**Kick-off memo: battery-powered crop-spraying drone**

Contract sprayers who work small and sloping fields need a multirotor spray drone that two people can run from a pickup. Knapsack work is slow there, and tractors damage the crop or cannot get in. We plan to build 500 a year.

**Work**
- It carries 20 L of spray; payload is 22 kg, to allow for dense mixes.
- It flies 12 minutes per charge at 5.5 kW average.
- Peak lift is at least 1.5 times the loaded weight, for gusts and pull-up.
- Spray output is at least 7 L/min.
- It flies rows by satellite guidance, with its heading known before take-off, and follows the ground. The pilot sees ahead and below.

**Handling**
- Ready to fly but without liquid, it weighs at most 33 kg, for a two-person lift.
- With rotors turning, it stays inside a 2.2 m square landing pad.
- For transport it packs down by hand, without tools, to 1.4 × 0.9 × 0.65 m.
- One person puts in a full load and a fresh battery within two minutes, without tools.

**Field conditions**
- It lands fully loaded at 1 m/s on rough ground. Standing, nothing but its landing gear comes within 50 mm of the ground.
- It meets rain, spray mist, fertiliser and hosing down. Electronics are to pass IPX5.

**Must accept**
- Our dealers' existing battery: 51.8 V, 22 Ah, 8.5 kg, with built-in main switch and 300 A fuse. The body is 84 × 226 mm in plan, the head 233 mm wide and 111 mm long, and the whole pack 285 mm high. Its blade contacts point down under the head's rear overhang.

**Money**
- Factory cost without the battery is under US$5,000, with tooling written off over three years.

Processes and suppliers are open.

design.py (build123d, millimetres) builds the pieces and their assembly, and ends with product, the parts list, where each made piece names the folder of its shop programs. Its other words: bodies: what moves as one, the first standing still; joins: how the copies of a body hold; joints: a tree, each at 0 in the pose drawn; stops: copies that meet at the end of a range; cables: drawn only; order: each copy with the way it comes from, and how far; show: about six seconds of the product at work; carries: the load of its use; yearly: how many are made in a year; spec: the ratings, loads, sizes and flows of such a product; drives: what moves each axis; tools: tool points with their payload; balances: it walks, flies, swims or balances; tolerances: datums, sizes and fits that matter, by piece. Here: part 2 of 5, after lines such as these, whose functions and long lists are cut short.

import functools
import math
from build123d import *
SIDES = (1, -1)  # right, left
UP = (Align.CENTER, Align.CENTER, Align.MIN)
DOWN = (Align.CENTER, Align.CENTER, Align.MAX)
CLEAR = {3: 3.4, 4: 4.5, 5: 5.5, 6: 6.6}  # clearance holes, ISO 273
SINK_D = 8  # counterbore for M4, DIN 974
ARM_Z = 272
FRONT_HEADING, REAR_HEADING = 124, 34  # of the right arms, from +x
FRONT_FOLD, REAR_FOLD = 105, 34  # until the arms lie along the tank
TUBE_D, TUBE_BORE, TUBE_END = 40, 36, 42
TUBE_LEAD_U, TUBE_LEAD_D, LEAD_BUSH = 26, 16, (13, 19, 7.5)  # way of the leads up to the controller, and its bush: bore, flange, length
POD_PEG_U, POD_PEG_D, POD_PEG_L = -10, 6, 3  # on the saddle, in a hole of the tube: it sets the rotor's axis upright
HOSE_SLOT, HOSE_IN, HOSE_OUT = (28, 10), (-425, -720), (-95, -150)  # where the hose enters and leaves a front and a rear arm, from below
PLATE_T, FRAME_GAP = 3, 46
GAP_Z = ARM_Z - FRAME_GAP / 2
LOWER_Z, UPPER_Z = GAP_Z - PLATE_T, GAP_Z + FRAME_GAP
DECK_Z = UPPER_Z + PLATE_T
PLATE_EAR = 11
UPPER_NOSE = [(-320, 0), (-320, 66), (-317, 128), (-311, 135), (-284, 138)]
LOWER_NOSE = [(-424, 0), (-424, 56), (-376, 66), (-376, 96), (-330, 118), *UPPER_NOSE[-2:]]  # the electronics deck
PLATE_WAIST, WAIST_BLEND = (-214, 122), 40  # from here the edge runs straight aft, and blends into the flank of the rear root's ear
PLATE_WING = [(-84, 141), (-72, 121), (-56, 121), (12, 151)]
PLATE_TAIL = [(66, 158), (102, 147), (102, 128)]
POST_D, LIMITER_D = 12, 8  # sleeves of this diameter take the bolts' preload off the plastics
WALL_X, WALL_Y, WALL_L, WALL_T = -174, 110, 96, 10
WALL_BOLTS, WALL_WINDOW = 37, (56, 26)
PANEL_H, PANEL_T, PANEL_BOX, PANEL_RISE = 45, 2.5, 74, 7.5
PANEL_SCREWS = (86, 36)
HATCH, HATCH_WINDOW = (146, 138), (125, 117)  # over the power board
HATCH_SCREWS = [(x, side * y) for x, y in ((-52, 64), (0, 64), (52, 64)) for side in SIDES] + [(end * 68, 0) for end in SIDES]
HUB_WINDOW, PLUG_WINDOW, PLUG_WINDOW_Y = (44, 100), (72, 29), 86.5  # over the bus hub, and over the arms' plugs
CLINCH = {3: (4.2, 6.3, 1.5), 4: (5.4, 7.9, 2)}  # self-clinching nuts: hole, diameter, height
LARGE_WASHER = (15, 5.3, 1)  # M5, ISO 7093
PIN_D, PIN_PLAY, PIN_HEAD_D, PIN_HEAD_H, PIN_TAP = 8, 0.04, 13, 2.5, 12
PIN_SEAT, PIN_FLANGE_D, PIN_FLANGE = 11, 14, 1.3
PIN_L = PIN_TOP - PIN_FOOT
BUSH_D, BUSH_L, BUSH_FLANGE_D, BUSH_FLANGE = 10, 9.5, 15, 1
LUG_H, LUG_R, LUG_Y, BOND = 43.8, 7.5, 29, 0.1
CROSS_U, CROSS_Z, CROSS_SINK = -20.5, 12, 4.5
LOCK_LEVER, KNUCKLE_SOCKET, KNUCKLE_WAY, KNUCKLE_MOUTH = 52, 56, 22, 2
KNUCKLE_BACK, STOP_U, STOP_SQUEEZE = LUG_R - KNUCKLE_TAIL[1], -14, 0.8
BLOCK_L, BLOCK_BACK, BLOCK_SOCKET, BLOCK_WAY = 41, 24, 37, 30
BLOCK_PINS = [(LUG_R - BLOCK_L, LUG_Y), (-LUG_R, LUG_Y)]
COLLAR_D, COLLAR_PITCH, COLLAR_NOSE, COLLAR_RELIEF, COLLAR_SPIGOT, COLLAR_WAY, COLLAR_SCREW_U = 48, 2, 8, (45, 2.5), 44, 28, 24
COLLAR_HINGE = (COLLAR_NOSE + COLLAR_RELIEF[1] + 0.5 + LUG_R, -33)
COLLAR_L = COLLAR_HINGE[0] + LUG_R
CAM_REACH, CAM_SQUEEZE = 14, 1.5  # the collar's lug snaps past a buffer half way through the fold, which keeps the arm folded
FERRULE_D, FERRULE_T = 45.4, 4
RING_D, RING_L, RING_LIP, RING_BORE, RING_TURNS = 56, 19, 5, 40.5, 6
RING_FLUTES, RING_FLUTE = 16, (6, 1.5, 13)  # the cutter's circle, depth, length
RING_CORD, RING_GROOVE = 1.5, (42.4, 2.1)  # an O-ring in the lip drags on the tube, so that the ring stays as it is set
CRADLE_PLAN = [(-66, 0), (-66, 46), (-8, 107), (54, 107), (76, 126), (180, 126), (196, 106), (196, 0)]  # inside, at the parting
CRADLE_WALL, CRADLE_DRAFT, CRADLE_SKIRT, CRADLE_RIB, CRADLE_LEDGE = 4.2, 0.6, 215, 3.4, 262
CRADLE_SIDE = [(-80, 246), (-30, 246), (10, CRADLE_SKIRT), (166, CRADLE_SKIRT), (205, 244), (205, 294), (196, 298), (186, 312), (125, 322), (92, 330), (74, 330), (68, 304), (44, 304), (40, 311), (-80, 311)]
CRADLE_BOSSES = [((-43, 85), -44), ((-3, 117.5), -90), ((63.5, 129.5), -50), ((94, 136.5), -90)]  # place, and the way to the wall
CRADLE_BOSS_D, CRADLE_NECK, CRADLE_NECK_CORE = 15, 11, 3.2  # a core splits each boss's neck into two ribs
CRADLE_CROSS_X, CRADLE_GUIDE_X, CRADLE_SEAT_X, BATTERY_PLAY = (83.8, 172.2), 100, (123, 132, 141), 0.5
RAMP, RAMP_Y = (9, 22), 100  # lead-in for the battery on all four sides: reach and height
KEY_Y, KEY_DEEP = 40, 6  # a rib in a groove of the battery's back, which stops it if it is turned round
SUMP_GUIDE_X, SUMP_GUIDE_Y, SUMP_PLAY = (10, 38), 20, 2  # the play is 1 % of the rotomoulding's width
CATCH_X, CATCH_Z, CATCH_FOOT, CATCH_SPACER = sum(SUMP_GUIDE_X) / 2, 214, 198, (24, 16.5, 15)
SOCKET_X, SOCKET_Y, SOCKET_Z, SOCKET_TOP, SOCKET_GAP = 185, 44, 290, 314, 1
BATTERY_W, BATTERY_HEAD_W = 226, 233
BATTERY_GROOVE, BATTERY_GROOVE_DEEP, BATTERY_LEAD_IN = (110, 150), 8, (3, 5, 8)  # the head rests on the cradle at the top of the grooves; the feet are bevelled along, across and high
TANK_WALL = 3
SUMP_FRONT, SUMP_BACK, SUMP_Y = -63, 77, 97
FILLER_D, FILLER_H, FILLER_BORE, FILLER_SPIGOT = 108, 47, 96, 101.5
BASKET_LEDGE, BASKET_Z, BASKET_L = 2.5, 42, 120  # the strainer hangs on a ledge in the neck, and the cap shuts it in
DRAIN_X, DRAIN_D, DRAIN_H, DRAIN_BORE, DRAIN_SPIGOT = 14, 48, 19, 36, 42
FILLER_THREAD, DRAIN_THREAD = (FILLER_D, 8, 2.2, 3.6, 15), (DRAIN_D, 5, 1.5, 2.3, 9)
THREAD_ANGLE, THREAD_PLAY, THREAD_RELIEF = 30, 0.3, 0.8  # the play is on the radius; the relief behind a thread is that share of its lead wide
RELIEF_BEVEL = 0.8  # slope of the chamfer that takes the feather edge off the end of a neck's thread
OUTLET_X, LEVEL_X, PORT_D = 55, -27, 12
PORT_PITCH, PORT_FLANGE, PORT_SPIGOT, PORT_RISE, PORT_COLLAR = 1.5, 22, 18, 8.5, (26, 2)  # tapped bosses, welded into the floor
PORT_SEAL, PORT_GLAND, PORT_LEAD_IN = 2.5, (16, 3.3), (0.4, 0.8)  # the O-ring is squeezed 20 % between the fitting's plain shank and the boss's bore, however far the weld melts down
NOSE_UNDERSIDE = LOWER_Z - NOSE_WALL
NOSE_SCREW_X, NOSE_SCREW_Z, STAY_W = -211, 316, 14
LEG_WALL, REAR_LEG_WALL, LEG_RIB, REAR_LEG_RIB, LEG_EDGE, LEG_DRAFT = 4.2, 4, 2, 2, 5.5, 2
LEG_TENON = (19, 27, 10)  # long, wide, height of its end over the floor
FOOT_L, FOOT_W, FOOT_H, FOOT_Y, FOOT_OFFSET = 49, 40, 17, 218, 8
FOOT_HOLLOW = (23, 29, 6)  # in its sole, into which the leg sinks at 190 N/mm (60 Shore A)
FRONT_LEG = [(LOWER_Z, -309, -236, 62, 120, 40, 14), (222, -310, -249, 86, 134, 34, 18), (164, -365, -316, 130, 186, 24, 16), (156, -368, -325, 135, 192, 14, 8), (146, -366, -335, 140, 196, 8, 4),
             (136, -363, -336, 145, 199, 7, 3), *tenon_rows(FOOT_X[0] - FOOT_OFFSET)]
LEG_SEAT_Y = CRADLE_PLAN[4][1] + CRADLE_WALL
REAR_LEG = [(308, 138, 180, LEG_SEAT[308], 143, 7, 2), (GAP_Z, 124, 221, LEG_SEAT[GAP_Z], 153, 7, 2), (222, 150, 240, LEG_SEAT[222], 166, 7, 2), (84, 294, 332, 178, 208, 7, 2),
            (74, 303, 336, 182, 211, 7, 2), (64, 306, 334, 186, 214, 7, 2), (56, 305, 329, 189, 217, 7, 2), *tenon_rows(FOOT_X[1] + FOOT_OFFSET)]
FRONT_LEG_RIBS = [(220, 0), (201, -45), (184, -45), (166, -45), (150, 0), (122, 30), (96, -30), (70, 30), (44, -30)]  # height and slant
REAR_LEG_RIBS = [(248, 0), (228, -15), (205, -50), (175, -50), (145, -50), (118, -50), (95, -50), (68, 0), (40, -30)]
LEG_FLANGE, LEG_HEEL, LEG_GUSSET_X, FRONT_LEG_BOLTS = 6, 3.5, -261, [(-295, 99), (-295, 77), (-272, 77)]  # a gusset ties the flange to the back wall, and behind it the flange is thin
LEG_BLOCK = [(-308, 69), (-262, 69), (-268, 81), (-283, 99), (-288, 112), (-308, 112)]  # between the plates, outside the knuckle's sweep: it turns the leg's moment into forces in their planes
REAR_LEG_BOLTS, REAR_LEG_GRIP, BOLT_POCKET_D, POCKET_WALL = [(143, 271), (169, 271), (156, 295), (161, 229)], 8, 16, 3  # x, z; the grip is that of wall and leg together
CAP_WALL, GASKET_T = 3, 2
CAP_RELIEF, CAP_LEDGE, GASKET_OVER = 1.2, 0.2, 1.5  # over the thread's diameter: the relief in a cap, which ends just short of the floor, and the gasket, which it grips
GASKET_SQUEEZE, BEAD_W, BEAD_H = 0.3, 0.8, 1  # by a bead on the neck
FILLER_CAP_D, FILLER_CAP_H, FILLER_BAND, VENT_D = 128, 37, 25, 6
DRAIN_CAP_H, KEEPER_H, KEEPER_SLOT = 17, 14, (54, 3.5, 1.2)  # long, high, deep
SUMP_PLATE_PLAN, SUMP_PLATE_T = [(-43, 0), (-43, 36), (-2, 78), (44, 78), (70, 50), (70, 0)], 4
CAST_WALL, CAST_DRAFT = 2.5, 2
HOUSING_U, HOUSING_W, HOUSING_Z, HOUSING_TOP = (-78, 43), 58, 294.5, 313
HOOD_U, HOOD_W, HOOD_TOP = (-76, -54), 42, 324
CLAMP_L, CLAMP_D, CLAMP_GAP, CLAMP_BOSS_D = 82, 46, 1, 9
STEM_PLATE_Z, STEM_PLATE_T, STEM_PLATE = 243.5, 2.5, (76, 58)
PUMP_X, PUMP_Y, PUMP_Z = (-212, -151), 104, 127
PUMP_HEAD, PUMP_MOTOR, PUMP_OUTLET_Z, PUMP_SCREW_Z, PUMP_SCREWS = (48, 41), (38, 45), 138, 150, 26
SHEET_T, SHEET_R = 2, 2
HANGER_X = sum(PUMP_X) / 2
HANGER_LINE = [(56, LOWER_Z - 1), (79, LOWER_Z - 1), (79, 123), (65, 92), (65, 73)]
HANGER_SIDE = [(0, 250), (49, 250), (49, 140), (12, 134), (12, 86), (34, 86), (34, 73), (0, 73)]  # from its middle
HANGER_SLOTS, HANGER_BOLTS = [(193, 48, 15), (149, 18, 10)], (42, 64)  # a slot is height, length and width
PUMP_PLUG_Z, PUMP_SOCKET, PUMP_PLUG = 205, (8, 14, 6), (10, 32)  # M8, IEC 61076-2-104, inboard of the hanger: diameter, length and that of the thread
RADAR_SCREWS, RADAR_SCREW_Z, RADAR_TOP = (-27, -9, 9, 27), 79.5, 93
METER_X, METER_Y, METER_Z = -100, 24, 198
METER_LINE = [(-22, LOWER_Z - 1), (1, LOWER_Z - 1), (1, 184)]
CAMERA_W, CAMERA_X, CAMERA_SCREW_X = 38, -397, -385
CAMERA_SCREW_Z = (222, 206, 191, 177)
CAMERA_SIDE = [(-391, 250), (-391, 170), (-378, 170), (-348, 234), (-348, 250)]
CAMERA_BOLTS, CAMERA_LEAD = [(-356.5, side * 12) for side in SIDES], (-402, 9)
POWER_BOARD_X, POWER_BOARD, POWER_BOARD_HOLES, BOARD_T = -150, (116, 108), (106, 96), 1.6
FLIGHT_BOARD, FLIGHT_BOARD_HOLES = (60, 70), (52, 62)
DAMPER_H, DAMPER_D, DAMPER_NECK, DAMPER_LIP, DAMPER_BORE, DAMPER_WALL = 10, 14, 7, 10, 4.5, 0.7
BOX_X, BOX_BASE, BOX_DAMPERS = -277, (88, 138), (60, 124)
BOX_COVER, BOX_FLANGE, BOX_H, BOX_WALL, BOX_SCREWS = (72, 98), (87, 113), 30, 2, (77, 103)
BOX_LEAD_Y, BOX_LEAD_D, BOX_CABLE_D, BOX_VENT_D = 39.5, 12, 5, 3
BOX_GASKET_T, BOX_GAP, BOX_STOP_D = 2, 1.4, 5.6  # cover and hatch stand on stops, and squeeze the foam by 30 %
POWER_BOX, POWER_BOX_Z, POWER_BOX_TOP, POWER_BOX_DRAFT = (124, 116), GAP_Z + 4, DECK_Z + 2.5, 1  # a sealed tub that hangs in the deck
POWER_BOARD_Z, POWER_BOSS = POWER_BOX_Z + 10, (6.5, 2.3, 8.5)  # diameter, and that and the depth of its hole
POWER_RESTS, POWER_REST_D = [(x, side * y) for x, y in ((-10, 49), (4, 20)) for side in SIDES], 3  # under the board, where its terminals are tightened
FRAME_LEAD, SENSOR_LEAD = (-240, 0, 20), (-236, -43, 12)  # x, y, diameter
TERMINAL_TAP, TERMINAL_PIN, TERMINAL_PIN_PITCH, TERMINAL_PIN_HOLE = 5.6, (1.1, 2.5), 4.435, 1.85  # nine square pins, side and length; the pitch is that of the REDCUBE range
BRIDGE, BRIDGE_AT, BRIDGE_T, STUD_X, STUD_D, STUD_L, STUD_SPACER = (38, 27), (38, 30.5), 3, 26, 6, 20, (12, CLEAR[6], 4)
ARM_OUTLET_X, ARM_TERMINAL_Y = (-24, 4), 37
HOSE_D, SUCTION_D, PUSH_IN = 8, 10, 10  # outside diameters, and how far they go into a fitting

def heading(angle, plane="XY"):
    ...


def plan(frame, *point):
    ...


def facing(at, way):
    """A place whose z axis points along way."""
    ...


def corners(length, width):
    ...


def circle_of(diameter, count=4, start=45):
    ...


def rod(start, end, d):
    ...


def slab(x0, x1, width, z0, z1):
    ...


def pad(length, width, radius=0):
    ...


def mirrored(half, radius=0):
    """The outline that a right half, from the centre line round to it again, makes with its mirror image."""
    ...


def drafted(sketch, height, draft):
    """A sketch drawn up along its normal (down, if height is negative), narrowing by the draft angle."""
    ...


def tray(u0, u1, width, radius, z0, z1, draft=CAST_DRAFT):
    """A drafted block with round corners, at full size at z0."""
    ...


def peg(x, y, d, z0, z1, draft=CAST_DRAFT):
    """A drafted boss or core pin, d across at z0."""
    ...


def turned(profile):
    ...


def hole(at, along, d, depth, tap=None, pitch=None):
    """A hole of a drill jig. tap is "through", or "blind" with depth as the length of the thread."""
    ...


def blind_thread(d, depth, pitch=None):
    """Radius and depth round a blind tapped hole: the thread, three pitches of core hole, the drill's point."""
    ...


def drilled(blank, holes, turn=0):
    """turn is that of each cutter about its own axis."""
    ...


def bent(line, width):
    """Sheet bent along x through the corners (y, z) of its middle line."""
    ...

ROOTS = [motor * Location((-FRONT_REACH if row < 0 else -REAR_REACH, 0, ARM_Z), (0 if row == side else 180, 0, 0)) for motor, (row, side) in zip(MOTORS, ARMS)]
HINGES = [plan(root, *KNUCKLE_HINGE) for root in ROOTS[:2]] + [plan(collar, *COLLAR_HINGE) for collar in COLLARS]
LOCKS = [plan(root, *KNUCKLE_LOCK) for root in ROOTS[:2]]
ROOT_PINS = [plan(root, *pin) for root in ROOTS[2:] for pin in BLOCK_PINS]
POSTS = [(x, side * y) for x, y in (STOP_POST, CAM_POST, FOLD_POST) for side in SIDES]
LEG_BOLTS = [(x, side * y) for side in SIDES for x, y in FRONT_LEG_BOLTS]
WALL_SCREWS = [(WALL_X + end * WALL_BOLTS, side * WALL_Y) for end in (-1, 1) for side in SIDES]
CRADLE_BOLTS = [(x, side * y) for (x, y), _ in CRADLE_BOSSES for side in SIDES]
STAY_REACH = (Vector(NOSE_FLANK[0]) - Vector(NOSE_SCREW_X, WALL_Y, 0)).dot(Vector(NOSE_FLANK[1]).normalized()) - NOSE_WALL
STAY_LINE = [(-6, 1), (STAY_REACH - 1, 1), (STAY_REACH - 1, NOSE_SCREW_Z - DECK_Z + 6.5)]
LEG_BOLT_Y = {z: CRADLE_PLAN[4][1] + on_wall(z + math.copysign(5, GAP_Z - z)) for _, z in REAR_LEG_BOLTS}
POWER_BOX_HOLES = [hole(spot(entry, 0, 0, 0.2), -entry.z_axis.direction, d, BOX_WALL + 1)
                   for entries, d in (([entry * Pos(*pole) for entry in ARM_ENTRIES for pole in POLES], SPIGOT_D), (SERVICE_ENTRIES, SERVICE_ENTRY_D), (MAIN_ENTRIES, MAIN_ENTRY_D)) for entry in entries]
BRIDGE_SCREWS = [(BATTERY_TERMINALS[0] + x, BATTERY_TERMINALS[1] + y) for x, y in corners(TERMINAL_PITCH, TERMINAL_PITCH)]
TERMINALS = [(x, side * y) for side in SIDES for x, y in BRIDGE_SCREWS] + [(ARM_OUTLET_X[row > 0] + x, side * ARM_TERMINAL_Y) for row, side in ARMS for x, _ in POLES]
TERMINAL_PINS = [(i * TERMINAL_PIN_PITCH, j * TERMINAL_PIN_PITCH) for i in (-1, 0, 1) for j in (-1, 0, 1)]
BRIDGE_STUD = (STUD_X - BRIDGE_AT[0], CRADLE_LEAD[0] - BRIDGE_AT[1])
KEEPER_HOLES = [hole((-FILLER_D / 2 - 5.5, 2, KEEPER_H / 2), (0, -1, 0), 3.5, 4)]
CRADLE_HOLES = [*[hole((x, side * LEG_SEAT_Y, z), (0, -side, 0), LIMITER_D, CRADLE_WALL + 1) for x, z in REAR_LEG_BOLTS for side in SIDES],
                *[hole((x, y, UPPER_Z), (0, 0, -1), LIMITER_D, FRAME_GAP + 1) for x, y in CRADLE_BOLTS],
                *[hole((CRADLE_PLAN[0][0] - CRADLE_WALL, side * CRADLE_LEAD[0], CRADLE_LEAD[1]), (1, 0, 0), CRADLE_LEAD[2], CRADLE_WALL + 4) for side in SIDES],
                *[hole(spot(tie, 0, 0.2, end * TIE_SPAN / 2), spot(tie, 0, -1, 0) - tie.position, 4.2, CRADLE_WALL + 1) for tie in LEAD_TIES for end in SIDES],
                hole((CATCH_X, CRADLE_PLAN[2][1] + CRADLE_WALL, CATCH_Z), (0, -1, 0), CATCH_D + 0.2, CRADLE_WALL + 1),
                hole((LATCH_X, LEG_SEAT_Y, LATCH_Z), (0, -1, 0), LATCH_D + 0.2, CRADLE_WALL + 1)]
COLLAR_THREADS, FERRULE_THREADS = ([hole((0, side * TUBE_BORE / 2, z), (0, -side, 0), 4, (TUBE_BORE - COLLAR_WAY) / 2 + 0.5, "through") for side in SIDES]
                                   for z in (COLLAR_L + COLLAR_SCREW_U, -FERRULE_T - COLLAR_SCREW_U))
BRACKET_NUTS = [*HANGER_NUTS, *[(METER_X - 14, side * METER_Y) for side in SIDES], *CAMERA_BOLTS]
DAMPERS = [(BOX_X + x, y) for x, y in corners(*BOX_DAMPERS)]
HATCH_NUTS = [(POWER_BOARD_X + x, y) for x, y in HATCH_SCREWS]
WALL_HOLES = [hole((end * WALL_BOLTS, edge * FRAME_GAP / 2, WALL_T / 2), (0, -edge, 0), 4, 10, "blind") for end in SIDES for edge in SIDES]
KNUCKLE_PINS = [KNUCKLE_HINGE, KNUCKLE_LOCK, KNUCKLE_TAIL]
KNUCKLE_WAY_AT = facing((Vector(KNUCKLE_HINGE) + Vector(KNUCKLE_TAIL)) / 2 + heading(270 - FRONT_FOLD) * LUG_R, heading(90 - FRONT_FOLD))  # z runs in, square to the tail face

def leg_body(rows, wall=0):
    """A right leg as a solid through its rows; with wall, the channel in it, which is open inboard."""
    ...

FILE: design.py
def leg_ribs(rows, ribs, thickness):
    """Cross ribs in a leg's channel, thinner toward its open side."""
    solids = []
    for z, slant in ribs:
        upper, lower = next((a, b) for a, b in zip(rows, rows[1:]) if b[0] <= z <= a[0])
        x0, x1, y0, y1 = (b + (a - b) * (z - lower[0]) / (upper[0] - lower[0]) for a, b in zip(upper[1:5], lower[1:5]))
        plane = Plane(((x0 + x1) / 2, y0 - 14, z), x_dir=heading(slant, "XZ"), z_dir=(0, 1, 0))
        solids.append(drafted(plane * pad(x1 - x0 + 30, thickness), y1 - y0 + 28, -0.6))
    return solids


def sided(part, side):
    with BuildPart() as piece:
        add(part if side > 0 else part.mirror(Plane.XZ))
    return piece.part


@functools.cache
def front_leg_room():
    mouth, foot = FRONT_LEG[0][3] - LEG_WALL, FRONT_LEG_RIBS[0][0]
    gusset = Plane((LEG_GUSSET_X, mouth, (LOWER_Z + foot) / 2), x_dir=(1, 0, 0), z_dir=(0, 1, 0)) * pad(LEG_RIB, LOWER_Z - foot - 1)
    flange, heel = (Plane((0, FRONT_LEG_BOLTS[0][1] + LARGE_WASHER[0] / 2 - 2, LOWER_Z - thick), z_dir=(0, 0.01, 1)) for thick in (LEG_FLANGE, LEG_HEEL))
    with BuildPart() as room:
        add(leg_body(FRONT_LEG, LEG_WALL))
        split(bisect_by=heel, keep=Keep.BOTTOM)
        add(slab(FRONT_LEG[1][1], LEG_GUSSET_X, 2 * FOOT_Y, foot, LOWER_Z).split(flange), mode=Mode.SUBTRACT)
        add([*leg_ribs(FRONT_LEG, FRONT_LEG_RIBS, LEG_RIB), drafted(gusset, FRONT_LEG[1][4] - mouth, -0.6)], mode=Mode.SUBTRACT)
    return room.part


@functools.cache
def make_front_leg(side):
    with BuildPart() as leg:
        add(leg_body(FRONT_LEG))
        add(front_leg_room(), mode=Mode.SUBTRACT)
        with Locations(*[(x, y, LOWER_Z) for x, y in FRONT_LEG_BOLTS]):
            Cylinder(LIMITER_D / 2, LEG_FLANGE + 0.5, align=DOWN, mode=Mode.SUBTRACT)
    return sided(leg.part, side)


def bolt_pockets(grow=0):
    return [Solid.make_cone(BOLT_POCKET_D / 2 + grow, BOLT_POCKET_D / 2 + 0.8 + grow, 50, Plane((x, LEG_BOLT_Y[z] + REAR_LEG_GRIP - 3 * grow, z), z_dir=(0, 1, 0))) for x, z in REAR_LEG_BOLTS]


@functools.cache
def rear_leg_body():
    with BuildPart() as body:
        add(leg_body(REAR_LEG))
        add(bolt_pockets(), mode=Mode.SUBTRACT)
        add([rod((x, LEG_SEAT_Y - 2, z), (x, LEG_BOLT_Y[z] + REAR_LEG_GRIP, z), LIMITER_D) for x, z in REAR_LEG_BOLTS], mode=Mode.SUBTRACT)
        split(bisect_by=Plane((0, LEG_SEAT_Y - 1, REAR_LEG[0][0] - 0.05), z_dir=(0, 0.03, 1)), keep=Keep.BOTTOM)
    return body.part


@functools.cache
def rear_leg_room():
    with BuildPart() as room:
        add(leg_body(REAR_LEG, REAR_LEG_WALL))
        split(bisect_by=Plane((0, LEG_SEAT_Y, REAR_LEG[0][0] - REAR_LEG_WALL), z_dir=(0, 0.03, 1)), keep=Keep.BOTTOM)
        add(leg_ribs(REAR_LEG, REAR_LEG_RIBS, REAR_LEG_RIB) + bolt_pockets(POCKET_WALL), mode=Mode.SUBTRACT)
    return room.part


@functools.cache
def make_rear_leg(side):
    with BuildPart() as leg:
        add(rear_leg_body())
        add(rear_leg_room(), mode=Mode.SUBTRACT)
    return sided(leg.part, side)


def foot_socket():
    return slab(FOOT_OFFSET - LEG_TENON[0] / 2 - 0.1, FOOT_OFFSET + LEG_TENON[0] / 2 + 0.1, LEG_TENON[1] + 0.2, LEG_TENON[2], FOOT_H)


def foot_hollow():
    long, wide, deep = FOOT_HOLLOW
    return tray(FOOT_OFFSET - long / 2, FOOT_OFFSET + long / 2, wide, 3, 0, deep)


def make_foot():
    with BuildPart() as foot:
        with BuildSketch():
            RectangleRounded(FOOT_L, FOOT_W, 4)
        extrude(amount=FOOT_H)
        fillet(foot.edges().group_by(Axis.Z)[0], 3)
        add([foot_socket(), foot_hollow()], mode=Mode.SUBTRACT)
    return foot.part


FILLER_NECK, DRAIN_NECK = (FILLER_THREAD, FILLER_H, FILLER_BORE, FILLER_SPIGOT, BASKET_LEDGE), (DRAIN_THREAD, DRAIN_H, DRAIN_BORE, DRAIN_SPIGOT, 0)


def thread_grooves(thread, floor, crest, crossing, z0, z1):
    """The groove of a closure's right-hand thread between two heights, turn by turn, from the radius of its floor to past that of its crest. Its middle crosses +x at the height crossing."""
    d, lead, _, width, _ = thread
    mouth = crest + math.copysign(0.2, crest - floor)
    flare = width / 2 + abs(mouth - floor) * math.tan(math.radians(THREAD_ANGLE / 2))
    with BuildPart() as turn:
        with BuildLine():
            way = Helix(lead, lead, floor)
        with BuildSketch(Plane.XZ):
            Polygon((floor, -width / 2), (mouth, -flare), (mouth, flare), (floor, width / 2), align=None)
        sweep(path=way, is_frenet=True)
    turns = range(math.floor((z0 - flare - crossing) / lead), math.ceil((z1 + flare - crossing) / lead))
    return [Pos(0, 0, crossing + k * lead) * turn.part & slab(-d, d, 2 * d, z0, z1) for k in turns]


def neck_relief(thread, high):
    """The groove in which a neck's thread runs out: its diameter, and from where to where it lies."""
    d, lead, depth, _, reach = thread
    top = high - BEAD_H - reach - 0.5
    return d - 2 * depth - 0.2, top - THREAD_RELIEF * lead, top


def neck_profile(thread, high, bore, spigot, ledge):
    d, _, depth, *_ = thread
    bead = (bore + d) / 4 - depth / 2
    return [(bore / 2 - ledge, -TANK_WALL), (spigot / 2 - 0.8, -TANK_WALL), (spigot / 2 - 0.1, 0.7 - TANK_WALL), (spigot / 2 - 0.1, 0), (d / 2, 0), (d / 2, high - BEAD_H - depth / 2), (d / 2 - depth - 0.3, high - BEAD_H),
            (bead + BEAD_W / 2, high), (bead - BEAD_W / 2, high), (bore / 2, high - BEAD_H), *[(bore / 2, BASKET_Z), (bore / 2 - ledge, BASKET_Z)] * bool(ledge)]


def make_neck(thread, high, *sizes):
    """Filler and drain neck, spin-welded into the tank's wall."""
    (d, _, depth, *_), (root, foot, top) = thread, neck_relief(thread, high)
    relief = turned([(root / 2, foot), (d / 2 + 1, foot), (d / 2 + 1, top + RELIEF_BEVEL * (d / 2 + 1 - root / 2)), (root / 2, top)])
    grooves = thread_grooves(thread, d / 2 - depth, d / 2, high, top - 1, high)
    with BuildPart() as neck:
        add(turned(neck_profile(thread, high, *sizes)))
        for hollow in (relief, *grooves):
            add(hollow, mode=Mode.SUBTRACT)
    return neck.part


PORT_OUTSIDE = [(PORT_FLANGE / 2, -SUMP_PLATE_T), (PORT_FLANGE / 2, 0), (PORT_SPIGOT / 2 - 0.1, 0), (PORT_SPIGOT / 2 - 0.1, PORT_RISE - 0.7), (PORT_SPIGOT / 2 - 0.8, PORT_RISE)]
PORT_INSIDE = [(PORT_GLAND[0] / 2 + PORT_LEAD_IN[0], -SUMP_PLATE_T), (PORT_GLAND[0] / 2, PORT_LEAD_IN[1] - SUMP_PLATE_T), (PORT_GLAND[0] / 2, PORT_GLAND[1] - SUMP_PLATE_T), (PORT_D / 2, PORT_GLAND[1] - SUMP_PLATE_T),
               (PORT_D / 2, PORT_RISE)]


def make_port_boss():
    """Spin-welded into the tank's floor from outside, like the necks. The origin is on the floor's underside."""
    return turned(PORT_OUTSIDE + PORT_INSIDE[::-1])


def cap_sizes(thread, high):
    """In a cap, from its rim: where the thread begins, the relief's two ends, and where the thread's groove crosses +x, so that it bears on the neck's with the gasket squeezed."""
    _, lead, depth, width, reach = thread
    neck_end, end = high - CAP_WALL - GASKET_T + GASKET_SQUEEZE, high - CAP_WALL - CAP_LEDGE
    backlash = 2 * width + 2 * (depth + THREAD_PLAY) * math.tan(math.radians(THREAD_ANGLE / 2)) - lead
    return neck_end - BEAD_H - reach, end - THREAD_RELIEF * lead, end, neck_end - lead / 2 + backlash / 2 - 0.02


def cap_bore(thread, high, threaded):
    """A cap's moulded bore, whose floor is the gasket's seat, and the thread and relief that are cut in it."""
    (d, _, depth, *_), (begin, relief, end, phase) = thread, cap_sizes(thread, high)
    crest, floor = d / 2 - depth + THREAD_PLAY, d / 2 + THREAD_PLAY
    moulded = [peg(0, 0, 2 * crest - 0.6, high - CAP_WALL, 0, -0.6), peg(0, 0, 2 * floor + 0.4, begin, 0, -0.6)]
    if not threaded:
        return moulded
    return [*moulded, rod((0, 0, 0), (0, 0, end), 2 * crest), rod((0, 0, relief), (0, 0, end), d + CAP_RELIEF), *thread_grooves(thread, floor, crest, phase, begin - 1, relief + 1)]


def make_gasket(d, bore):
    return make_ring(d + GASKET_OVER, bore, GASKET_T)


def make_filler_cap(threaded=True):
    """The origin is the middle of its lower rim."""
    r, skirt = FILLER_D / 2, FILLER_CAP_D / 2
    with BuildPart() as cap:
        with BuildSketch(Plane.XZ) as section:
            Polygon((VENT_D / 2, 0), (r + 3, 0), (r + 3.3, FILLER_BAND - 3), (skirt - 3, FILLER_BAND - 3), (skirt - 2.6, 0), (skirt, 0), (skirt - 0.4, FILLER_BAND), (r + 3.4, FILLER_BAND), (r + 3.1, FILLER_CAP_H),
                    (VENT_D / 2, FILLER_CAP_H), align=None)
            fillet([v for v in section.vertices() if v.X > skirt - 1 and v.Y > 1 or v.X > r and v.Y > FILLER_CAP_H - 1], 2.5)
        revolve(axis=Axis.Z)
        for hollow in cap_bore(FILLER_THREAD, FILLER_CAP_H, threaded):
            add(hollow, mode=Mode.SUBTRACT)
    return cap.part


def make_drain_cap(threaded=True):
    """The origin is the middle of its rim; the closed end is up."""
    with BuildPart() as cap:
        Cone(DRAIN_D / 2 + 3.4, DRAIN_D / 2 + 3.1, DRAIN_CAP_H, align=UP)
        fillet(cap.edges().sort_by(Axis.Z)[-1], 1.5)
        with PolarLocations(DRAIN_D / 2 + 2.9, 18):
            Cone(1.6, 1.1, DRAIN_CAP_H - 2, align=UP)
        for hollow in cap_bore(DRAIN_THREAD, DRAIN_CAP_H, threaded):
            add(hollow, mode=Mode.SUBTRACT)
    return cap.part


def keeper_slot(side):
    """The recess in each side of the ring, run out sideways."""
    long, high, deep = KEEPER_SLOT
    with BuildPart() as slot:
        with BuildSketch(Plane((0, side * FILLER_D / 3, KEEPER_H / 2), x_dir=(1, 0, 0), z_dir=(0, side, 0))):
            SlotOverall(long, high)
        extrude(amount=FILLER_D / 2)
        Cylinder(FILLER_D / 2 + 2.7 - deep, KEEPER_H, align=UP, mode=Mode.SUBTRACT)
    return slot.part


def keeper_blank():
    """A loose ring round the filler neck, with an eye for the cap's lanyard, which is left off"""
    with BuildPart() as keeper:
        Cone(FILLER_D / 2 + 2.8, FILLER_D / 2 + 2.6, KEEPER_H, align=UP)
        add(drafted(Pos(-FILLER_D / 2 - 4.7, 0) * pad(9.4, 3.4), KEEPER_H, 1))
        Cone(FILLER_D / 2 + 0.2, FILLER_D / 2 + 0.4, KEEPER_H, align=UP, mode=Mode.SUBTRACT)
        add([keeper_slot(side) for side in SIDES], mode=Mode.SUBTRACT)
    return keeper.part


def make_cap_keeper():
    return drilled(keeper_blank(), KEEPER_HOLES)


def make_sump_plate():
    with BuildPart() as plate:
        with BuildSketch():
            add(mirrored(SUMP_PLATE_PLAN, 8))
            with Locations((DRAIN_X, 0)):
                Circle(DRAIN_D / 2 + 1, mode=Mode.SUBTRACT)
            with Locations((OUTLET_X, 0), (LEVEL_X, 0)):
                Circle(PORT_FLANGE / 2 + 0.3, mode=Mode.SUBTRACT)
        extrude(amount=SUMP_PLATE_T)
    return plate.part


def plate_holes(upper):
    """Place and diameter of the holes that are cut, of those that are drilled for clinch nuts, and of those that are reamed."""
    cut = [(at, CLEAR[5]) for at in POSTS + LEG_BOLTS + CRADLE_BOLTS] + [(at, CLEAR[4]) for at in WALL_SCREWS]
    if upper:
        cut += [(at, DAMPER_NECK) for at in DAMPERS]
        clinched = [(at, CLINCH[3][0]) for at in HATCH_NUTS]
    else:
        cut += [((CAMERA_LEAD[0], 0), CAMERA_LEAD[1]), (FRAME_LEAD[:2], FRAME_LEAD[2]), (SENSOR_LEAD[:2], SENSOR_LEAD[2])]
        clinched = [(at, CLINCH[4][0]) for at in BRACKET_NUTS]
    return cut, clinched, [(at, PIN_SEAT) for at in HINGES + ROOT_PINS + LOCKS]


def plate_jig_holes(upper):
    _, clinched, reamed = plate_holes(upper)
    return [hole((*at, PLATE_T), (0, 0, -1), d, PLATE_T + 1, kind) for holes, kind in ((clinched, None), (reamed, "ream")) for at, d in holes]


@functools.cache
def plate_outline(upper):
    ears = [LOCKS[0], HINGES[0], ROOT_PINS[0], ROOT_PINS[1], HINGES[2]]
    well = [(x, y) for x, y in CRADLE_PLAN[:5]] + [(120, CRADLE_PLAN[4][1]), (120, 0)]
    flank = plan(ROOTS[2], BLOCK_PINS[0][0], LUG_Y + PLATE_EAR)
    bend = (flank[0] - (flank[1] - PLATE_WAIST[1]) / math.tan(math.radians(REAR_HEADING)), PLATE_WAIST[1])
    with BuildSketch() as plate:
        add(mirrored([*(UPPER_NOSE if upper else LOWER_NOSE), (LOCKS[0][0] - 8, LOCKS[0][1] + 6), HINGES[0], PLATE_WAIST, bend, flank, ROOT_PINS[0],
                      (ROOT_PINS[1][0] + 2, ROOT_PINS[1][1] + 9), *PLATE_WING, (HINGES[2][0] - 5, HINGES[2][1] + 8), (HINGES[2][0] + 6, HINGES[2][1] + 7), *PLATE_TAIL]))
        fillet([v for v in plate.vertices() if math.dist((v.X, abs(v.Y)), bend) < 0.01], WAIST_BLEND)
        for side in SIDES:
            for (x0, y0), (x1, y1) in (ears[:2], ears[2:4]):
                with Locations(((x0 + x1) / 2, side * (y0 + y1) / 2)):
                    SlotCenterToCenter(math.dist((x0, y0), (x1, y1)), 2 * PLATE_EAR, rotation=side * math.degrees(math.atan2(y1 - y0, x1 - x0)))
            with Locations((ears[4][0], side * ears[4][1])):
                Circle(PLATE_EAR)
        add(offset(mirrored(well, 6), CRADLE_WALL + 0.8, mode=Mode.PRIVATE), mode=Mode.SUBTRACT)
        if upper:
            with Locations((POWER_BOARD_X, 0)):
                RectangleRounded(*HATCH_WINDOW, 7, mode=Mode.SUBTRACT)
            with Locations((BOX_X, 0)):
                RectangleRounded(*HUB_WINDOW, 12, mode=Mode.SUBTRACT)
            with Locations(*[(POWER_BOARD_X + sum(ARM_OUTLET_X) / 2, side * PLUG_WINDOW_Y) for side in SIDES]):
                RectangleRounded(*PLUG_WINDOW, 10, mode=Mode.SUBTRACT)
    return plate.sketch


@functools.cache
def make_frame_plate(upper):
    with BuildPart() as plate:
        with BuildSketch():
            add(plate_outline(upper))
            for at, d in sum(plate_holes(upper), []):
                with Locations(at):
                    Circle(d / 2, mode=Mode.SUBTRACT)
        extrude(amount=PLATE_T)
    return plate.part


POST_PROFILE = [(CLEAR[5] / 2, 0.5), (CLEAR[5] / 2 + 0.5, 0), (POST_D / 2 - 0.4, 0), (POST_D / 2, 0.4)]


def make_post():
    return turned(POST_PROFILE + [(r, FRAME_GAP - z) for r, z in POST_PROFILE[::-1]])


def leg_block_plan():
    with BuildSketch() as outline:
        Polygon(*LEG_BLOCK, align=None)
        fillet([v for v in outline.vertices() if (v.X, v.Y) not in LEG_BLOCK[2:4]], 2)
        fillet([v for v in outline.vertices() if (v.X, v.Y) in LEG_BLOCK[2:4]], 30)
    return outline.sketch


def make_leg_block():
    """The right one; turned over, it is the left."""
    with BuildPart() as block:
        extrude(leg_block_plan(), amount=FRAME_GAP)
        with Locations(*FRONT_LEG_BOLTS):
            Cylinder(CLEAR[5] / 2, FRAME_GAP, align=UP, mode=Mode.SUBTRACT)
    return block.part


def side_wall_blank():
    with BuildPart() as wall:
        with BuildSketch():
            RectangleRounded(WALL_L, FRAME_GAP, 1)
            RectangleRounded(*WALL_WINDOW, 6, mode=Mode.SUBTRACT)
            with Locations(*corners(*PANEL_SCREWS)):
                Circle(3 / 2, mode=Mode.SUBTRACT)
        extrude(amount=WALL_T)
    return wall.part


def make_side_wall():
    return drilled(side_wall_blank(), WALL_HOLES)


def panel_room():
    return tray(PANEL_T - PANEL_BOX / 2, PANEL_BOX / 2 - PANEL_T, PANEL_H - 2 * PANEL_T - 1, 1, 0, PANEL_RISE - PANEL_T)


def make_side_panel():
    with BuildPart() as panel:
        add(tray(-WALL_L / 2, WALL_L / 2, PANEL_H, 2, 0, PANEL_T))
        add(tray(-PANEL_BOX / 2, PANEL_BOX / 2, PANEL_H - 1, 1.5, 0, PANEL_RISE))
        add(panel_room(), mode=Mode.SUBTRACT)
        with Locations(*corners(*PANEL_SCREWS)):
            Cylinder(CLEAR[3] / 2, PANEL_T, align=UP, mode=Mode.SUBTRACT)
    return panel.part


def both_ways(sketch, top, draft=CRADLE_DRAFT):
    """A wall of the cradle, drafted up and down from the parting."""
    return [drafted(sketch.moved(Pos(0, 0, GAP_Z)), z - GAP_Z, draft) for z in (top, CRADLE_SKIRT - 1)]


def ramp(at, way, length):
    """A rib that faces the battery at a point and runs away from it, sloping up from the ledge."""
    reach, high = RAMP
    with BuildPart() as rib:
        add(both_ways(Pos(length / 2, 0) * pad(length, CRADLE_RIB), CRADLE_LEDGE + high))
        split(bisect_by=Plane((0, 0, CRADLE_LEDGE), z_dir=(-high, 0, reach)), keep=Keep.BOTTOM)
    return Location((*at, 0), (0, 0, way)) * rib.part

@functools.cache
def cradle_blank():
    inside = mirrored(CRADLE_PLAN, 6)
    outside = offset(inside, CRADLE_WALL)
    wall, seat, step = CRADLE_PLAN[4][1] + 2, BATTERY_W / 2 - BATTERY_GROOVE_DEEP + BATTERY_PLAY, BATTERY_HEAD_W / 2 + BATTERY_PLAY
    ribs = [Pos(x, 0) * pad(CRADLE_RIB, 2 * wall) for x in CRADLE_CROSS_X] + [Pos(x, side * (seat + wall) / 2) * pad(CRADLE_RIB, wall - seat) for x in CRADLE_SEAT_X for side in SIDES]
    ribs += [Pos(x, side * (SUMP_Y + SUMP_PLAY + 5)) * pad(CRADLE_RIB, 10) for x in SUMP_GUIDE_X for side in SIDES] + [Pos(CRADLE_CROSS_X[1] - (KEY_DEEP + 1) / 2, KEY_Y) * pad(KEY_DEEP + 1, CRADLE_RIB)]
    ribs += [Pos(x + end * (SUMP_PLAY + 2), side * SUMP_GUIDE_Y) * pad(4, CRADLE_RIB) for x, end in ((SUMP_FRONT, -1), (SUMP_BACK, 1)) for side in SIDES]
    ramps = [ramp((x, side * y), way, length) for side in SIDES for x, y, way, length in (
        (CRADLE_GUIDE_X, step, 90 * side, wall - step), (CRADLE_CROSS_X[0] + 1, RAMP_Y, 180, RAMP[0]), (CRADLE_CROSS_X[1] - 1, RAMP_Y, 0, RAMP[0]))]
    bosses = [Location((x, side * y, GAP_Z), (0, 0, side * way)) for (x, y), way in CRADLE_BOSSES for side in SIDES]
    tab = [Pos(CATCH_X, CRADLE_PLAN[2][1] + CRADLE_WALL / 2) * pad(SUMP_GUIDE_X[1] - SUMP_GUIDE_X[0] + CRADLE_RIB, CRADLE_WALL), *[Pos(x, SUMP_Y + SUMP_PLAY + 5) * pad(CRADLE_RIB, 10) for x in SUMP_GUIDE_X]]
    shelf = mirrored([(CRADLE_CROSS_X[1], 104), (CRADLE_PLAN[-1][0] + 1, 104)])
    with BuildPart() as cradle:
        add(both_ways(outside, 331))
        add(both_ways(inside, 331, -CRADLE_DRAFT), mode=Mode.SUBTRACT)
        add([half for rib in ribs for half in both_ways(rib, CRADLE_LEDGE)])
        add(ramps)
        with BuildSketch(Plane.XZ):
            Polygon(*CRADLE_SIDE, align=None)
        extrude(amount=200, both=True, mode=Mode.INTERSECT)
        add(drafted(shelf.moved(Pos(0, 0, GAP_Z)), 3, 1))
        add([drafted(wall.moved(Pos(0, 0, GAP_Z)), CATCH_FOOT - GAP_Z, CRADLE_DRAFT) for wall in tab])
        add([peg(x, y, CRADLE_BOSS_D, GAP_Z, UPPER_Z, CRADLE_DRAFT) for x, y in CRADLE_BOLTS] + [drafted(boss * Pos(5.5, 0) * pad(5, CRADLE_NECK), FRAME_GAP - 1, CRADLE_DRAFT) for boss in bosses])
        add([peg(x, y, LIMITER_D - 0.5, UPPER_Z, GAP_Z, CRADLE_DRAFT) for x, y in CRADLE_BOLTS], mode=Mode.SUBTRACT)
        add([drafted(boss * Pos(3, 0, FRAME_GAP) * pad(6.4, CRADLE_NECK_CORE), -FRAME_GAP, CRADLE_DRAFT) for boss in bosses], mode=Mode.SUBTRACT)
        add([peg(SOCKET_X, side * SOCKET_Y, 10, GAP_Z, SOCKET_Z, CRADLE_DRAFT) for side in SIDES])
        add([peg(SOCKET_X, side * SOCKET_Y, d, *span, CRADLE_DRAFT) for side in SIDES for d, span in ((3.5, (SOCKET_Z, SOCKET_Z - 15)), (5, (GAP_Z, SOCKET_Z - 18)))], mode=Mode.SUBTRACT)
    return cradle.part


def make_cradle():
    return drilled(cradle_blank(), CRADLE_HOLES, turn=90)


def knuckle_plan():
    """Round its three pins, and square at the mouth."""
    slant, outer = math.tan(math.radians(FRONT_FOLD - 90)), LUG_Y + LUG_R
    x, y, _ = KNUCKLE_WAY_AT.position
    with BuildSketch() as outline:
        Polygon((0, -KNUCKLE_BACK), (0, outer), (x + (outer - y) * slant, outer), (x - (KNUCKLE_BACK + y) * slant, -KNUCKLE_BACK), align=None)
        fillet([v for v in outline.vertices() if v.X < -1 or v.Y > 0], LUG_R)
        fillet([v for v in outline.vertices() if v.X > -1 and v.Y < 0], 2)
    return outline.sketch


def root_block_plan():
    with BuildSketch() as outline:
        with Locations((-BLOCK_L, -BLOCK_BACK)):
            Rectangle(BLOCK_L, BLOCK_BACK + LUG_Y + LUG_R, align=Align.MIN)
        fillet(outline.vertices().group_by(Axis.Y)[-1], LUG_R)
        fillet(outline.vertices().group_by(Axis.Y)[0], 2)
    return outline.sketch


def tube_socket(depth, back):
    """The hollows for a bonded tube and its two cross bolts."""
    outer = LUG_Y + LUG_R
    return [rod((0, 0, 0), (-depth, 0, 0), TUBE_D + BOND), *[rod((CROSS_U, outer, z), (CROSS_U, y, z), d) for z in (-CROSS_Z, CROSS_Z) for y, d in ((outer - CROSS_SINK, SINK_D), (0, CLEAR[4]), (-back, 4))]]


def lead_way(d, depth):
    return turned([(0, 0), (d / 2 + KNUCKLE_MOUTH, 0), (d / 2, KNUCKLE_MOUTH), (d / 2, depth), (0, depth)])


def make_knuckle():
    """The root of a front arm. The origin is the middle of the socket's mouth."""
    with BuildPart() as knuckle:
        extrude(knuckle_plan(), amount=LUG_H / 2, both=True)
        with Locations(*KNUCKLE_PINS):
            Cylinder(BUSH_D / 2, LUG_H, mode=Mode.SUBTRACT)
        add([*tube_socket(KNUCKLE_SOCKET, KNUCKLE_BACK), KNUCKLE_WAY_AT * lead_way(KNUCKLE_WAY, KNUCKLE_WAY)], mode=Mode.SUBTRACT)
    return knuckle.part


def make_root_block():
    """It holds a rear root tube. The origin is the middle of the socket's mouth."""
    with BuildPart() as block:
        extrude(root_block_plan(), amount=FRAME_GAP / 2, both=True)
        with Locations(*BLOCK_PINS):
            Cylinder(PIN_D / 2, FRAME_GAP, mode=Mode.SUBTRACT)
        add([*tube_socket(BLOCK_SOCKET, BLOCK_BACK), facing((-BLOCK_L, 0, 0), (1, 0, 0)) * lead_way(BLOCK_WAY, BLOCK_L)], mode=Mode.SUBTRACT)
    return block.part


def collar_plan(end):
    """Seen along the arm, with a lug that reaches that far."""
    with BuildSketch() as outline:
        Circle(COLLAR_D / 2)
        Rectangle(LUG_H, end, align=(Align.CENTER, Align.MAX))
        fillet([v for v in outline.vertices() if abs(math.hypot(v.X, v.Y) - COLLAR_D / 2) < 0.01 and v.Y < -1], 10.5)
    return outline.sketch


COLLAR_CAM = COLLAR_HINGE[1] - CAM_REACH
COLLAR_PROFILE = [(COLLAR_D / 2 - 1.2, 0), (COLLAR_D / 2, 1.2), (COLLAR_D / 2, COLLAR_NOSE), (COLLAR_RELIEF[0] / 2, COLLAR_NOSE), (COLLAR_RELIEF[0] / 2, COLLAR_NOSE + COLLAR_RELIEF[1]),
                  (COLLAR_D / 2, COLLAR_NOSE + COLLAR_RELIEF[1]), (COLLAR_D / 2, COLLAR_HINGE[0] - LUG_R)]


def make_collar():
    """The hinge half of a rear arm: a threaded nose, the hinge lug, and a spigot that is bonded and screwed into the tube. The origin is on its face, and z runs out along the arm."""
    u, v = COLLAR_HINGE
    with BuildPart() as collar:
        extrude(Pos(0, 0, u) * collar_plan(-COLLAR_CAM), amount=LUG_R, both=True)
        add([turned([(0, 0), *COLLAR_PROFILE, (0, u - LUG_R)]), rod((-LUG_H / 2, COLLAR_CAM, u), (LUG_H / 2, COLLAR_CAM, u), 2 * LUG_R), rod((0, 0, COLLAR_L), (0, 0, COLLAR_L + COLLAR_SPIGOT), TUBE_BORE - BOND)])
        add([lead_way(COLLAR_WAY, COLLAR_L + COLLAR_SPIGOT), rod((-LUG_H / 2, v, u), (LUG_H / 2, v, u), BUSH_D)], mode=Mode.SUBTRACT)
    return drilled(collar.part, COLLAR_THREADS)


FERRULE_END = -FERRULE_T - COLLAR_SPIGOT
FERRULE_OUTSIDE = [((TUBE_BORE - BOND) / 2 - 0.8, FERRULE_END), ((TUBE_BORE - BOND) / 2, FERRULE_END + 0.8), ((TUBE_BORE - BOND) / 2, -FERRULE_T), (FERRULE_D / 2, -FERRULE_T), (FERRULE_D / 2, 0)]
FERRULE_INSIDE = [(COLLAR_WAY / 2 + KNUCKLE_MOUTH, 0), (COLLAR_WAY / 2, -KNUCKLE_MOUTH), (COLLAR_WAY / 2, FERRULE_END + 1), (COLLAR_WAY / 2 + 1, FERRULE_END)]


def make_ferrule():
    """The fixed half of a rear joint, bonded and screwed into the root tube. The origin is on its face."""
    return drilled(turned(FERRULE_OUTSIDE + FERRULE_INSIDE), FERRULE_THREADS)


RING_BACK = -FERRULE_T - RING_LIP
RING_MOUTH, RING_SEAL_Z, RING_RELIEF = RING_BACK + RING_L, RING_BACK + RING_LIP / 2, COLLAR_D + 0.4
RING_FLUTE_AT = circle_of(RING_D + RING_FLUTE[0] - 2 * RING_FLUTE[1], RING_FLUTES, 0)


def make_lock_ring():
    """The origin is the face of the joint that it shuts."""
    with BuildPart() as ring:
        add(rod((0, 0, RING_BACK), (0, 0, RING_MOUTH), RING_D))
        chamfer(ring.edges().filter_by(GeomType.CIRCLE), 0.8)
        add([rod((0, 0, z0), (0, 0, z1), d) for z0, z1, d in ((RING_BACK, 0, RING_BORE), (-FERRULE_T, 0, RING_RELIEF), (0, RING_MOUTH, COLLAR_D),
                                                              (RING_SEAL_Z - RING_GROOVE[1] / 2, RING_SEAL_Z + RING_GROOVE[1] / 2, RING_GROOVE[0]))], mode=Mode.SUBTRACT)
        with Locations(*[(x, y, RING_BACK) for x, y in RING_FLUTE_AT]):
            Cylinder(RING_FLUTE[0] / 2, RING_FLUTE[2], align=UP, mode=Mode.SUBTRACT)
    return ring.part


PIN_R = (PIN_D - PIN_PLAY) / 2
PIN_PROFILE = [(PIN_R - 0.6, 0), (PIN_R, 0.6), (PIN_R, PIN_L - 0.2), (PIN_HEAD_D / 2, PIN_L - 0.2), (PIN_HEAD_D / 2, PIN_L + PIN_HEAD_H - 0.7), (PIN_HEAD_D / 2 - 0.5, PIN_L + PIN_HEAD_H - 0.2)]


def make_hinge_pin():
    return turned([*blind_thread(5, PIN_TAP)[::-1], *PIN_PROFILE, (0, PIN_PROFILE[-1][1])])


PLATE_BUSH_PROFILE = [(PIN_SEAT / 2 - 0.3, 0.1 - PLATE_T), (PIN_SEAT / 2 + 0.015, 0.4 - PLATE_T), (PIN_SEAT / 2 + 0.015, 0), (PIN_FLANGE_D / 2, 0), (PIN_FLANGE_D / 2, PIN_FLANGE)]


def make_plate_bush():
    """Pressed into a plate from outside. The origin is the face under its flange."""
    return turned([(PIN_D / 2, 0.1 - PLATE_T), *PLATE_BUSH_PROFILE, (PIN_D / 2, PIN_FLANGE)])


def make_tube(start, end, slots, socket=None, spigot=None, lead=None, antenna=None):
    """Roll-wrapped carbon tube, along x. All its holes are made in one jig, and their edges rounded and sealed. socket is the depth of the one that takes it, spigot the place of a spigot's screws."""
    with BuildPart() as tube:
        add(rod((start, 0, 0), (end, 0, 0), TUBE_D))
        add(rod((start, 0, 0), (end, 0, 0), TUBE_BORE), mode=Mode.SUBTRACT)
        with BuildSketch():
            with Locations(*[(u, 0) for u in slots]):
                SlotOverall(*HOSE_SLOT)
        extrude(amount=-TUBE_D, mode=Mode.SUBTRACT)
        screw_holes = [(start + socket + CROSS_U, z) for z in (-CROSS_Z, CROSS_Z) if socket] + [(spigot, 0)] * bool(spigot)
        add([rod((u, -TUBE_D, z), (u, TUBE_D, z), CLEAR[4]) for u, z in screw_holes], mode=Mode.SUBTRACT)
        if lead:
            add([rod((u, 0, 0), (u, 0, TUBE_D), d) for u, d in ((lead, TUBE_LEAD_D), (POD_PEG_U, POD_PEG_D))], mode=Mode.SUBTRACT)
        if antenna:
            add(rod((antenna, 0, -TUBE_D), (antenna, 0, TUBE_D), 10), mode=Mode.SUBTRACT)
    return tube.part


def make_nose_stay():
    with BuildPart() as stay:
        add(bent(STAY_LINE, STAY_W))
        Cylinder(CLEAR[4] / 2, SHEET_T, align=UP, mode=Mode.SUBTRACT)
        add(rod((0, STAY_REACH - SHEET_T, NOSE_SCREW_Z - DECK_Z), (0, STAY_REACH, NOSE_SCREW_Z - DECK_Z), CLINCH[4][0]), mode=Mode.SUBTRACT)
    return stay.part


def make_pump_hanger():
    (y0, z0), (y1, z1) = HANGER_LINE[2:4]
    across = Vector(0, z0 - z1, y1 - y0).normalized()
    middle = Vector(0, (y0 + y1) / 2, (z0 + z1) / 2)
    with BuildPart() as hanger:
        add(bent(HANGER_LINE, 2 * HANGER_SIDE[1][0]))
        with BuildSketch(Plane.XZ):
            Polygon(*HANGER_SIDE[1:-1][::-1], *[(-x, z) for x, z in HANGER_SIDE[1:-1]], align=None)
            for z, *slot in HANGER_SLOTS:
                with Locations((0, z)):
                    SlotOverall(*slot, rotation=90, mode=Mode.SUBTRACT)
            with Locations(*[(x - HANGER_X, PUMP_PLUG_Z) for x in PUMP_X]):
                Circle(PUMP_PLUG[0] / 2, mode=Mode.SUBTRACT)
            with Locations(*[(x - HANGER_X + end * PUMP_SCREWS / 2, PUMP_SCREW_Z) for x in PUMP_X for end in SIDES]):
                Circle(CLEAR[4] / 2, mode=Mode.SUBTRACT)
            with Locations(*[(x, RADAR_SCREW_Z) for x in RADAR_SCREWS]):
                Circle(CLEAR[3] / 2, mode=Mode.SUBTRACT)
        extrude(amount=-100, mode=Mode.INTERSECT)
        with Locations(*[(end * HANGER_BOLTS[0], HANGER_BOLTS[1], LOWER_Z) for end in SIDES]):
            Cylinder(CLEAR[4] / 2, SHEET_T, align=DOWN, mode=Mode.SUBTRACT)
        add(rod(middle - across * SHEET_T, middle + across * SHEET_T, SUCTION_D + 3), mode=Mode.SUBTRACT)
    return hanger.part


METER_SCREWS = [(side * METER_Y + end * 10, METER_Z) for side in SIDES for end in SIDES]


def make_meter_bracket():
    with BuildPart() as bracket:
        add(bent(METER_LINE, 2 * METER_Y + 36))
        with Locations(*[(side * METER_Y, -14, LOWER_Z) for side in SIDES]):
            Cylinder(CLEAR[4] / 2, SHEET_T, align=DOWN, mode=Mode.SUBTRACT)
        add([rod((x, 0, z), (x, SHEET_T, z), CLEAR[3]) for x, z in METER_SCREWS], mode=Mode.SUBTRACT)
    return bracket.part


CAMERA_LINE = [(side * (CAMERA_W + SHEET_T) / 2, z) for side in (-1, 1) for z in (CAMERA_SIDE[1][1], NOSE_UNDERSIDE - 1)[::-side]]


def make_camera_bracket():
    with BuildPart() as bracket:
        add(bent(CAMERA_LINE, 900))
        with BuildSketch(Plane.XZ):
            Polygon(*CAMERA_SIDE, align=None)
            with Locations(*[(CAMERA_SCREW_X, z) for z in CAMERA_SCREW_Z]):
                Circle(CLEAR[3] / 2, mode=Mode.SUBTRACT)
        extrude(amount=CAMERA_W, both=True, mode=Mode.INTERSECT)
        with Locations(*[(x, y, NOSE_UNDERSIDE) for x, y in CAMERA_BOLTS]):
            Cylinder(CLEAR[4] / 2, SHEET_T, align=DOWN, mode=Mode.SUBTRACT)
    return bracket.part


def flat_piece(length, width, radius, thickness, holes, window=None):
    with BuildPart() as piece:
        with BuildSketch():
            RectangleRounded(length, width, radius)
            if window:
                RectangleRounded(*window, mode=Mode.SUBTRACT)
            for at, d in holes:
                with Locations(at):
                    Circle(d / 2, mode=Mode.SUBTRACT)
        extrude(amount=thickness)
    return piece.part


def make_box_base():
    return flat_piece(*BOX_BASE, 4, SHEET_T, [(at, DAMPER_NECK) for at in corners(*BOX_DAMPERS)] + [(at, CLINCH[3][0]) for at in corners(*BOX_SCREWS) + corners(*FLIGHT_BOARD_HOLES)]
                      + [((0, side * BOX_LEAD_Y), BOX_LEAD_D) for side in SIDES] + [((0, 0), BOX_VENT_D)])


def make_hatch():
    return flat_piece(*HATCH, 5, SHEET_T, [(at, CLEAR[3]) for at in HATCH_SCREWS])


def make_hatch_gasket():
    return flat_piece(*HATCH, 5, BOX_GASKET_T, [(at, BOX_STOP_D + 0.2) for at in HATCH_SCREWS], (POWER_BOX[0] - 2 * BOX_WALL, POWER_BOX[1] - 2 * BOX_WALL, 5))


def power_box_room():
    (long, wide), floor, (boss, core, deep) = POWER_BOX, POWER_BOX_Z + BOX_WALL, POWER_BOSS
    with BuildPart() as room:
        add(tray(BOX_WALL - long / 2, long / 2 - BOX_WALL, wide - 2 * BOX_WALL, 5, POWER_BOX_TOP, floor, POWER_BOX_DRAFT))
        fillet(room.edges().group_by(Axis.Z)[0], 1)
        add([peg(x, y, boss, floor, POWER_BOARD_Z) for x, y in corners(*POWER_BOARD_HOLES)] + [peg(x, y, POWER_REST_D, floor, POWER_BOARD_Z) for x, y in POWER_RESTS], mode=Mode.SUBTRACT)
        add([peg(x, y, core, POWER_BOARD_Z, POWER_BOARD_Z - deep, 0.6) for x, y in corners(*POWER_BOARD_HOLES)] + [peg(0, 0, BOX_VENT_D, floor, POWER_BOX_Z)])
    return room.part


def power_box_blank():
    """The power board's tub. Its flange lies on the deck; the board stands on blind bosses, and a vent covers the hole in its floor."""
    with BuildPart() as box:
        add(tray(-POWER_BOX[0] / 2, POWER_BOX[0] / 2, POWER_BOX[1], 7, DECK_Z, POWER_BOX_Z, POWER_BOX_DRAFT))
        fillet(box.edges().group_by(Axis.Z)[0], BOX_WALL + 1)
        add(tray(-HATCH[0] / 2, HATCH[0] / 2, HATCH[1], 5, POWER_BOX_TOP, DECK_Z))
        add([peg(x, y, BOX_STOP_D, POWER_BOX_TOP, POWER_BOX_TOP + BOX_GAP) for x, y in HATCH_SCREWS])
        add([power_box_room(), *[rod((x, y, DECK_Z), (x, y, POWER_BOX_TOP + BOX_GAP), CLEAR[3]) for x, y in HATCH_SCREWS]], mode=Mode.SUBTRACT)
    return box.part


def make_power_box():
    return drilled(power_box_blank(), POWER_BOX_HOLES)


def make_bridge():
    """The plus pole's; turned over before its stud is pressed in, it is the minus pole's."""
    return flat_piece(*BRIDGE, 3, BRIDGE_T, [((x - BRIDGE_AT[0], y - BRIDGE_AT[1]), CLEAR[5]) for x, y in BRIDGE_SCREWS] + [(BRIDGE_STUD, STUD_D)])


def make_box_gasket():
    return flat_piece(*BOX_FLANGE, 4, BOX_GASKET_T, [(at, BOX_STOP_D + 0.2) for at in corners(*BOX_SCREWS)], (BOX_COVER[0] - 2 * BOX_WALL, BOX_COVER[1] - 2 * BOX_WALL + 4, 8))


def box_room():
    return tray(BOX_WALL - BOX_COVER[0] / 2, BOX_COVER[0] / 2 - BOX_WALL, BOX_COVER[1] - 2 * BOX_WALL + 4, 8, 0, BOX_H - BOX_WALL)


def make_box_cover():
    with BuildPart() as cover:
        add(tray(-BOX_COVER[0] / 2, BOX_COVER[0] / 2, BOX_COVER[1] + 4, 10, 0, BOX_H))
        fillet(cover.edges().group_by(Axis.Z)[-1], 2.5)
        add(tray(-BOX_FLANGE[0] / 2, BOX_FLANGE[0] / 2, BOX_FLANGE[1], 4, 0, BOX_WALL + 0.5))
        add(box_room(), mode=Mode.SUBTRACT)
        add([peg(x, y, BOX_STOP_D, 0, -BOX_GAP) for x, y in corners(*BOX_SCREWS)])
        with Locations(*corners(*BOX_SCREWS)):
            Cylinder(CLEAR[3] / 2, 2 * BOX_WALL + 1, mode=Mode.SUBTRACT)
    return cover.part


def make_power_board():
    pin_holes = [((x + u, y + v), TERMINAL_PIN_HOLE) for x, y in TERMINALS for u, v in TERMINAL_PINS]
    return flat_piece(*POWER_BOARD, 3, BOARD_T, [(at, 3.2) for at in corners(*POWER_BOARD_HOLES)] + pin_holes)


def make_flight_board():
    return flat_piece(*FLIGHT_BOARD, 3, BOARD_T, [(at, 3.2) for at in corners(*FLIGHT_BOARD_HOLES)])


SADDLE_Z, CAP_Z, CAP_FOOT = ARM_Z + CLAMP_GAP / 2, ARM_Z - CLAMP_GAP / 2, STEM_PLATE_Z + STEM_PLATE_T


def tube_seat(reach=90):
    return rod((-reach, 0, ARM_Z), (reach, 0, ARM_Z), TUBE_D)


def housing_room():
    with BuildPart() as room:
        add(tray(HOUSING_U[0] + CAST_WALL, HOUSING_U[1] - CAST_WALL, HOUSING_W - 2 * CAST_WALL, 2.5, HOUSING_Z, HOUSING_TOP - CAST_WALL, 3))
        fillet(room.edges().group_by(Axis.Z)[-1], 0.8)
        add(tray(HOOD_U[0] + CAST_WALL, HOOD_U[1] - CAST_WALL, HOOD_W - 2 * CAST_WALL, 2, HOUSING_TOP - CAST_WALL, HOOD_TOP - CAST_WALL, 4))
        fillet(room.edges().group_by(Axis.Z)[-1], 0.8)
    return room.part
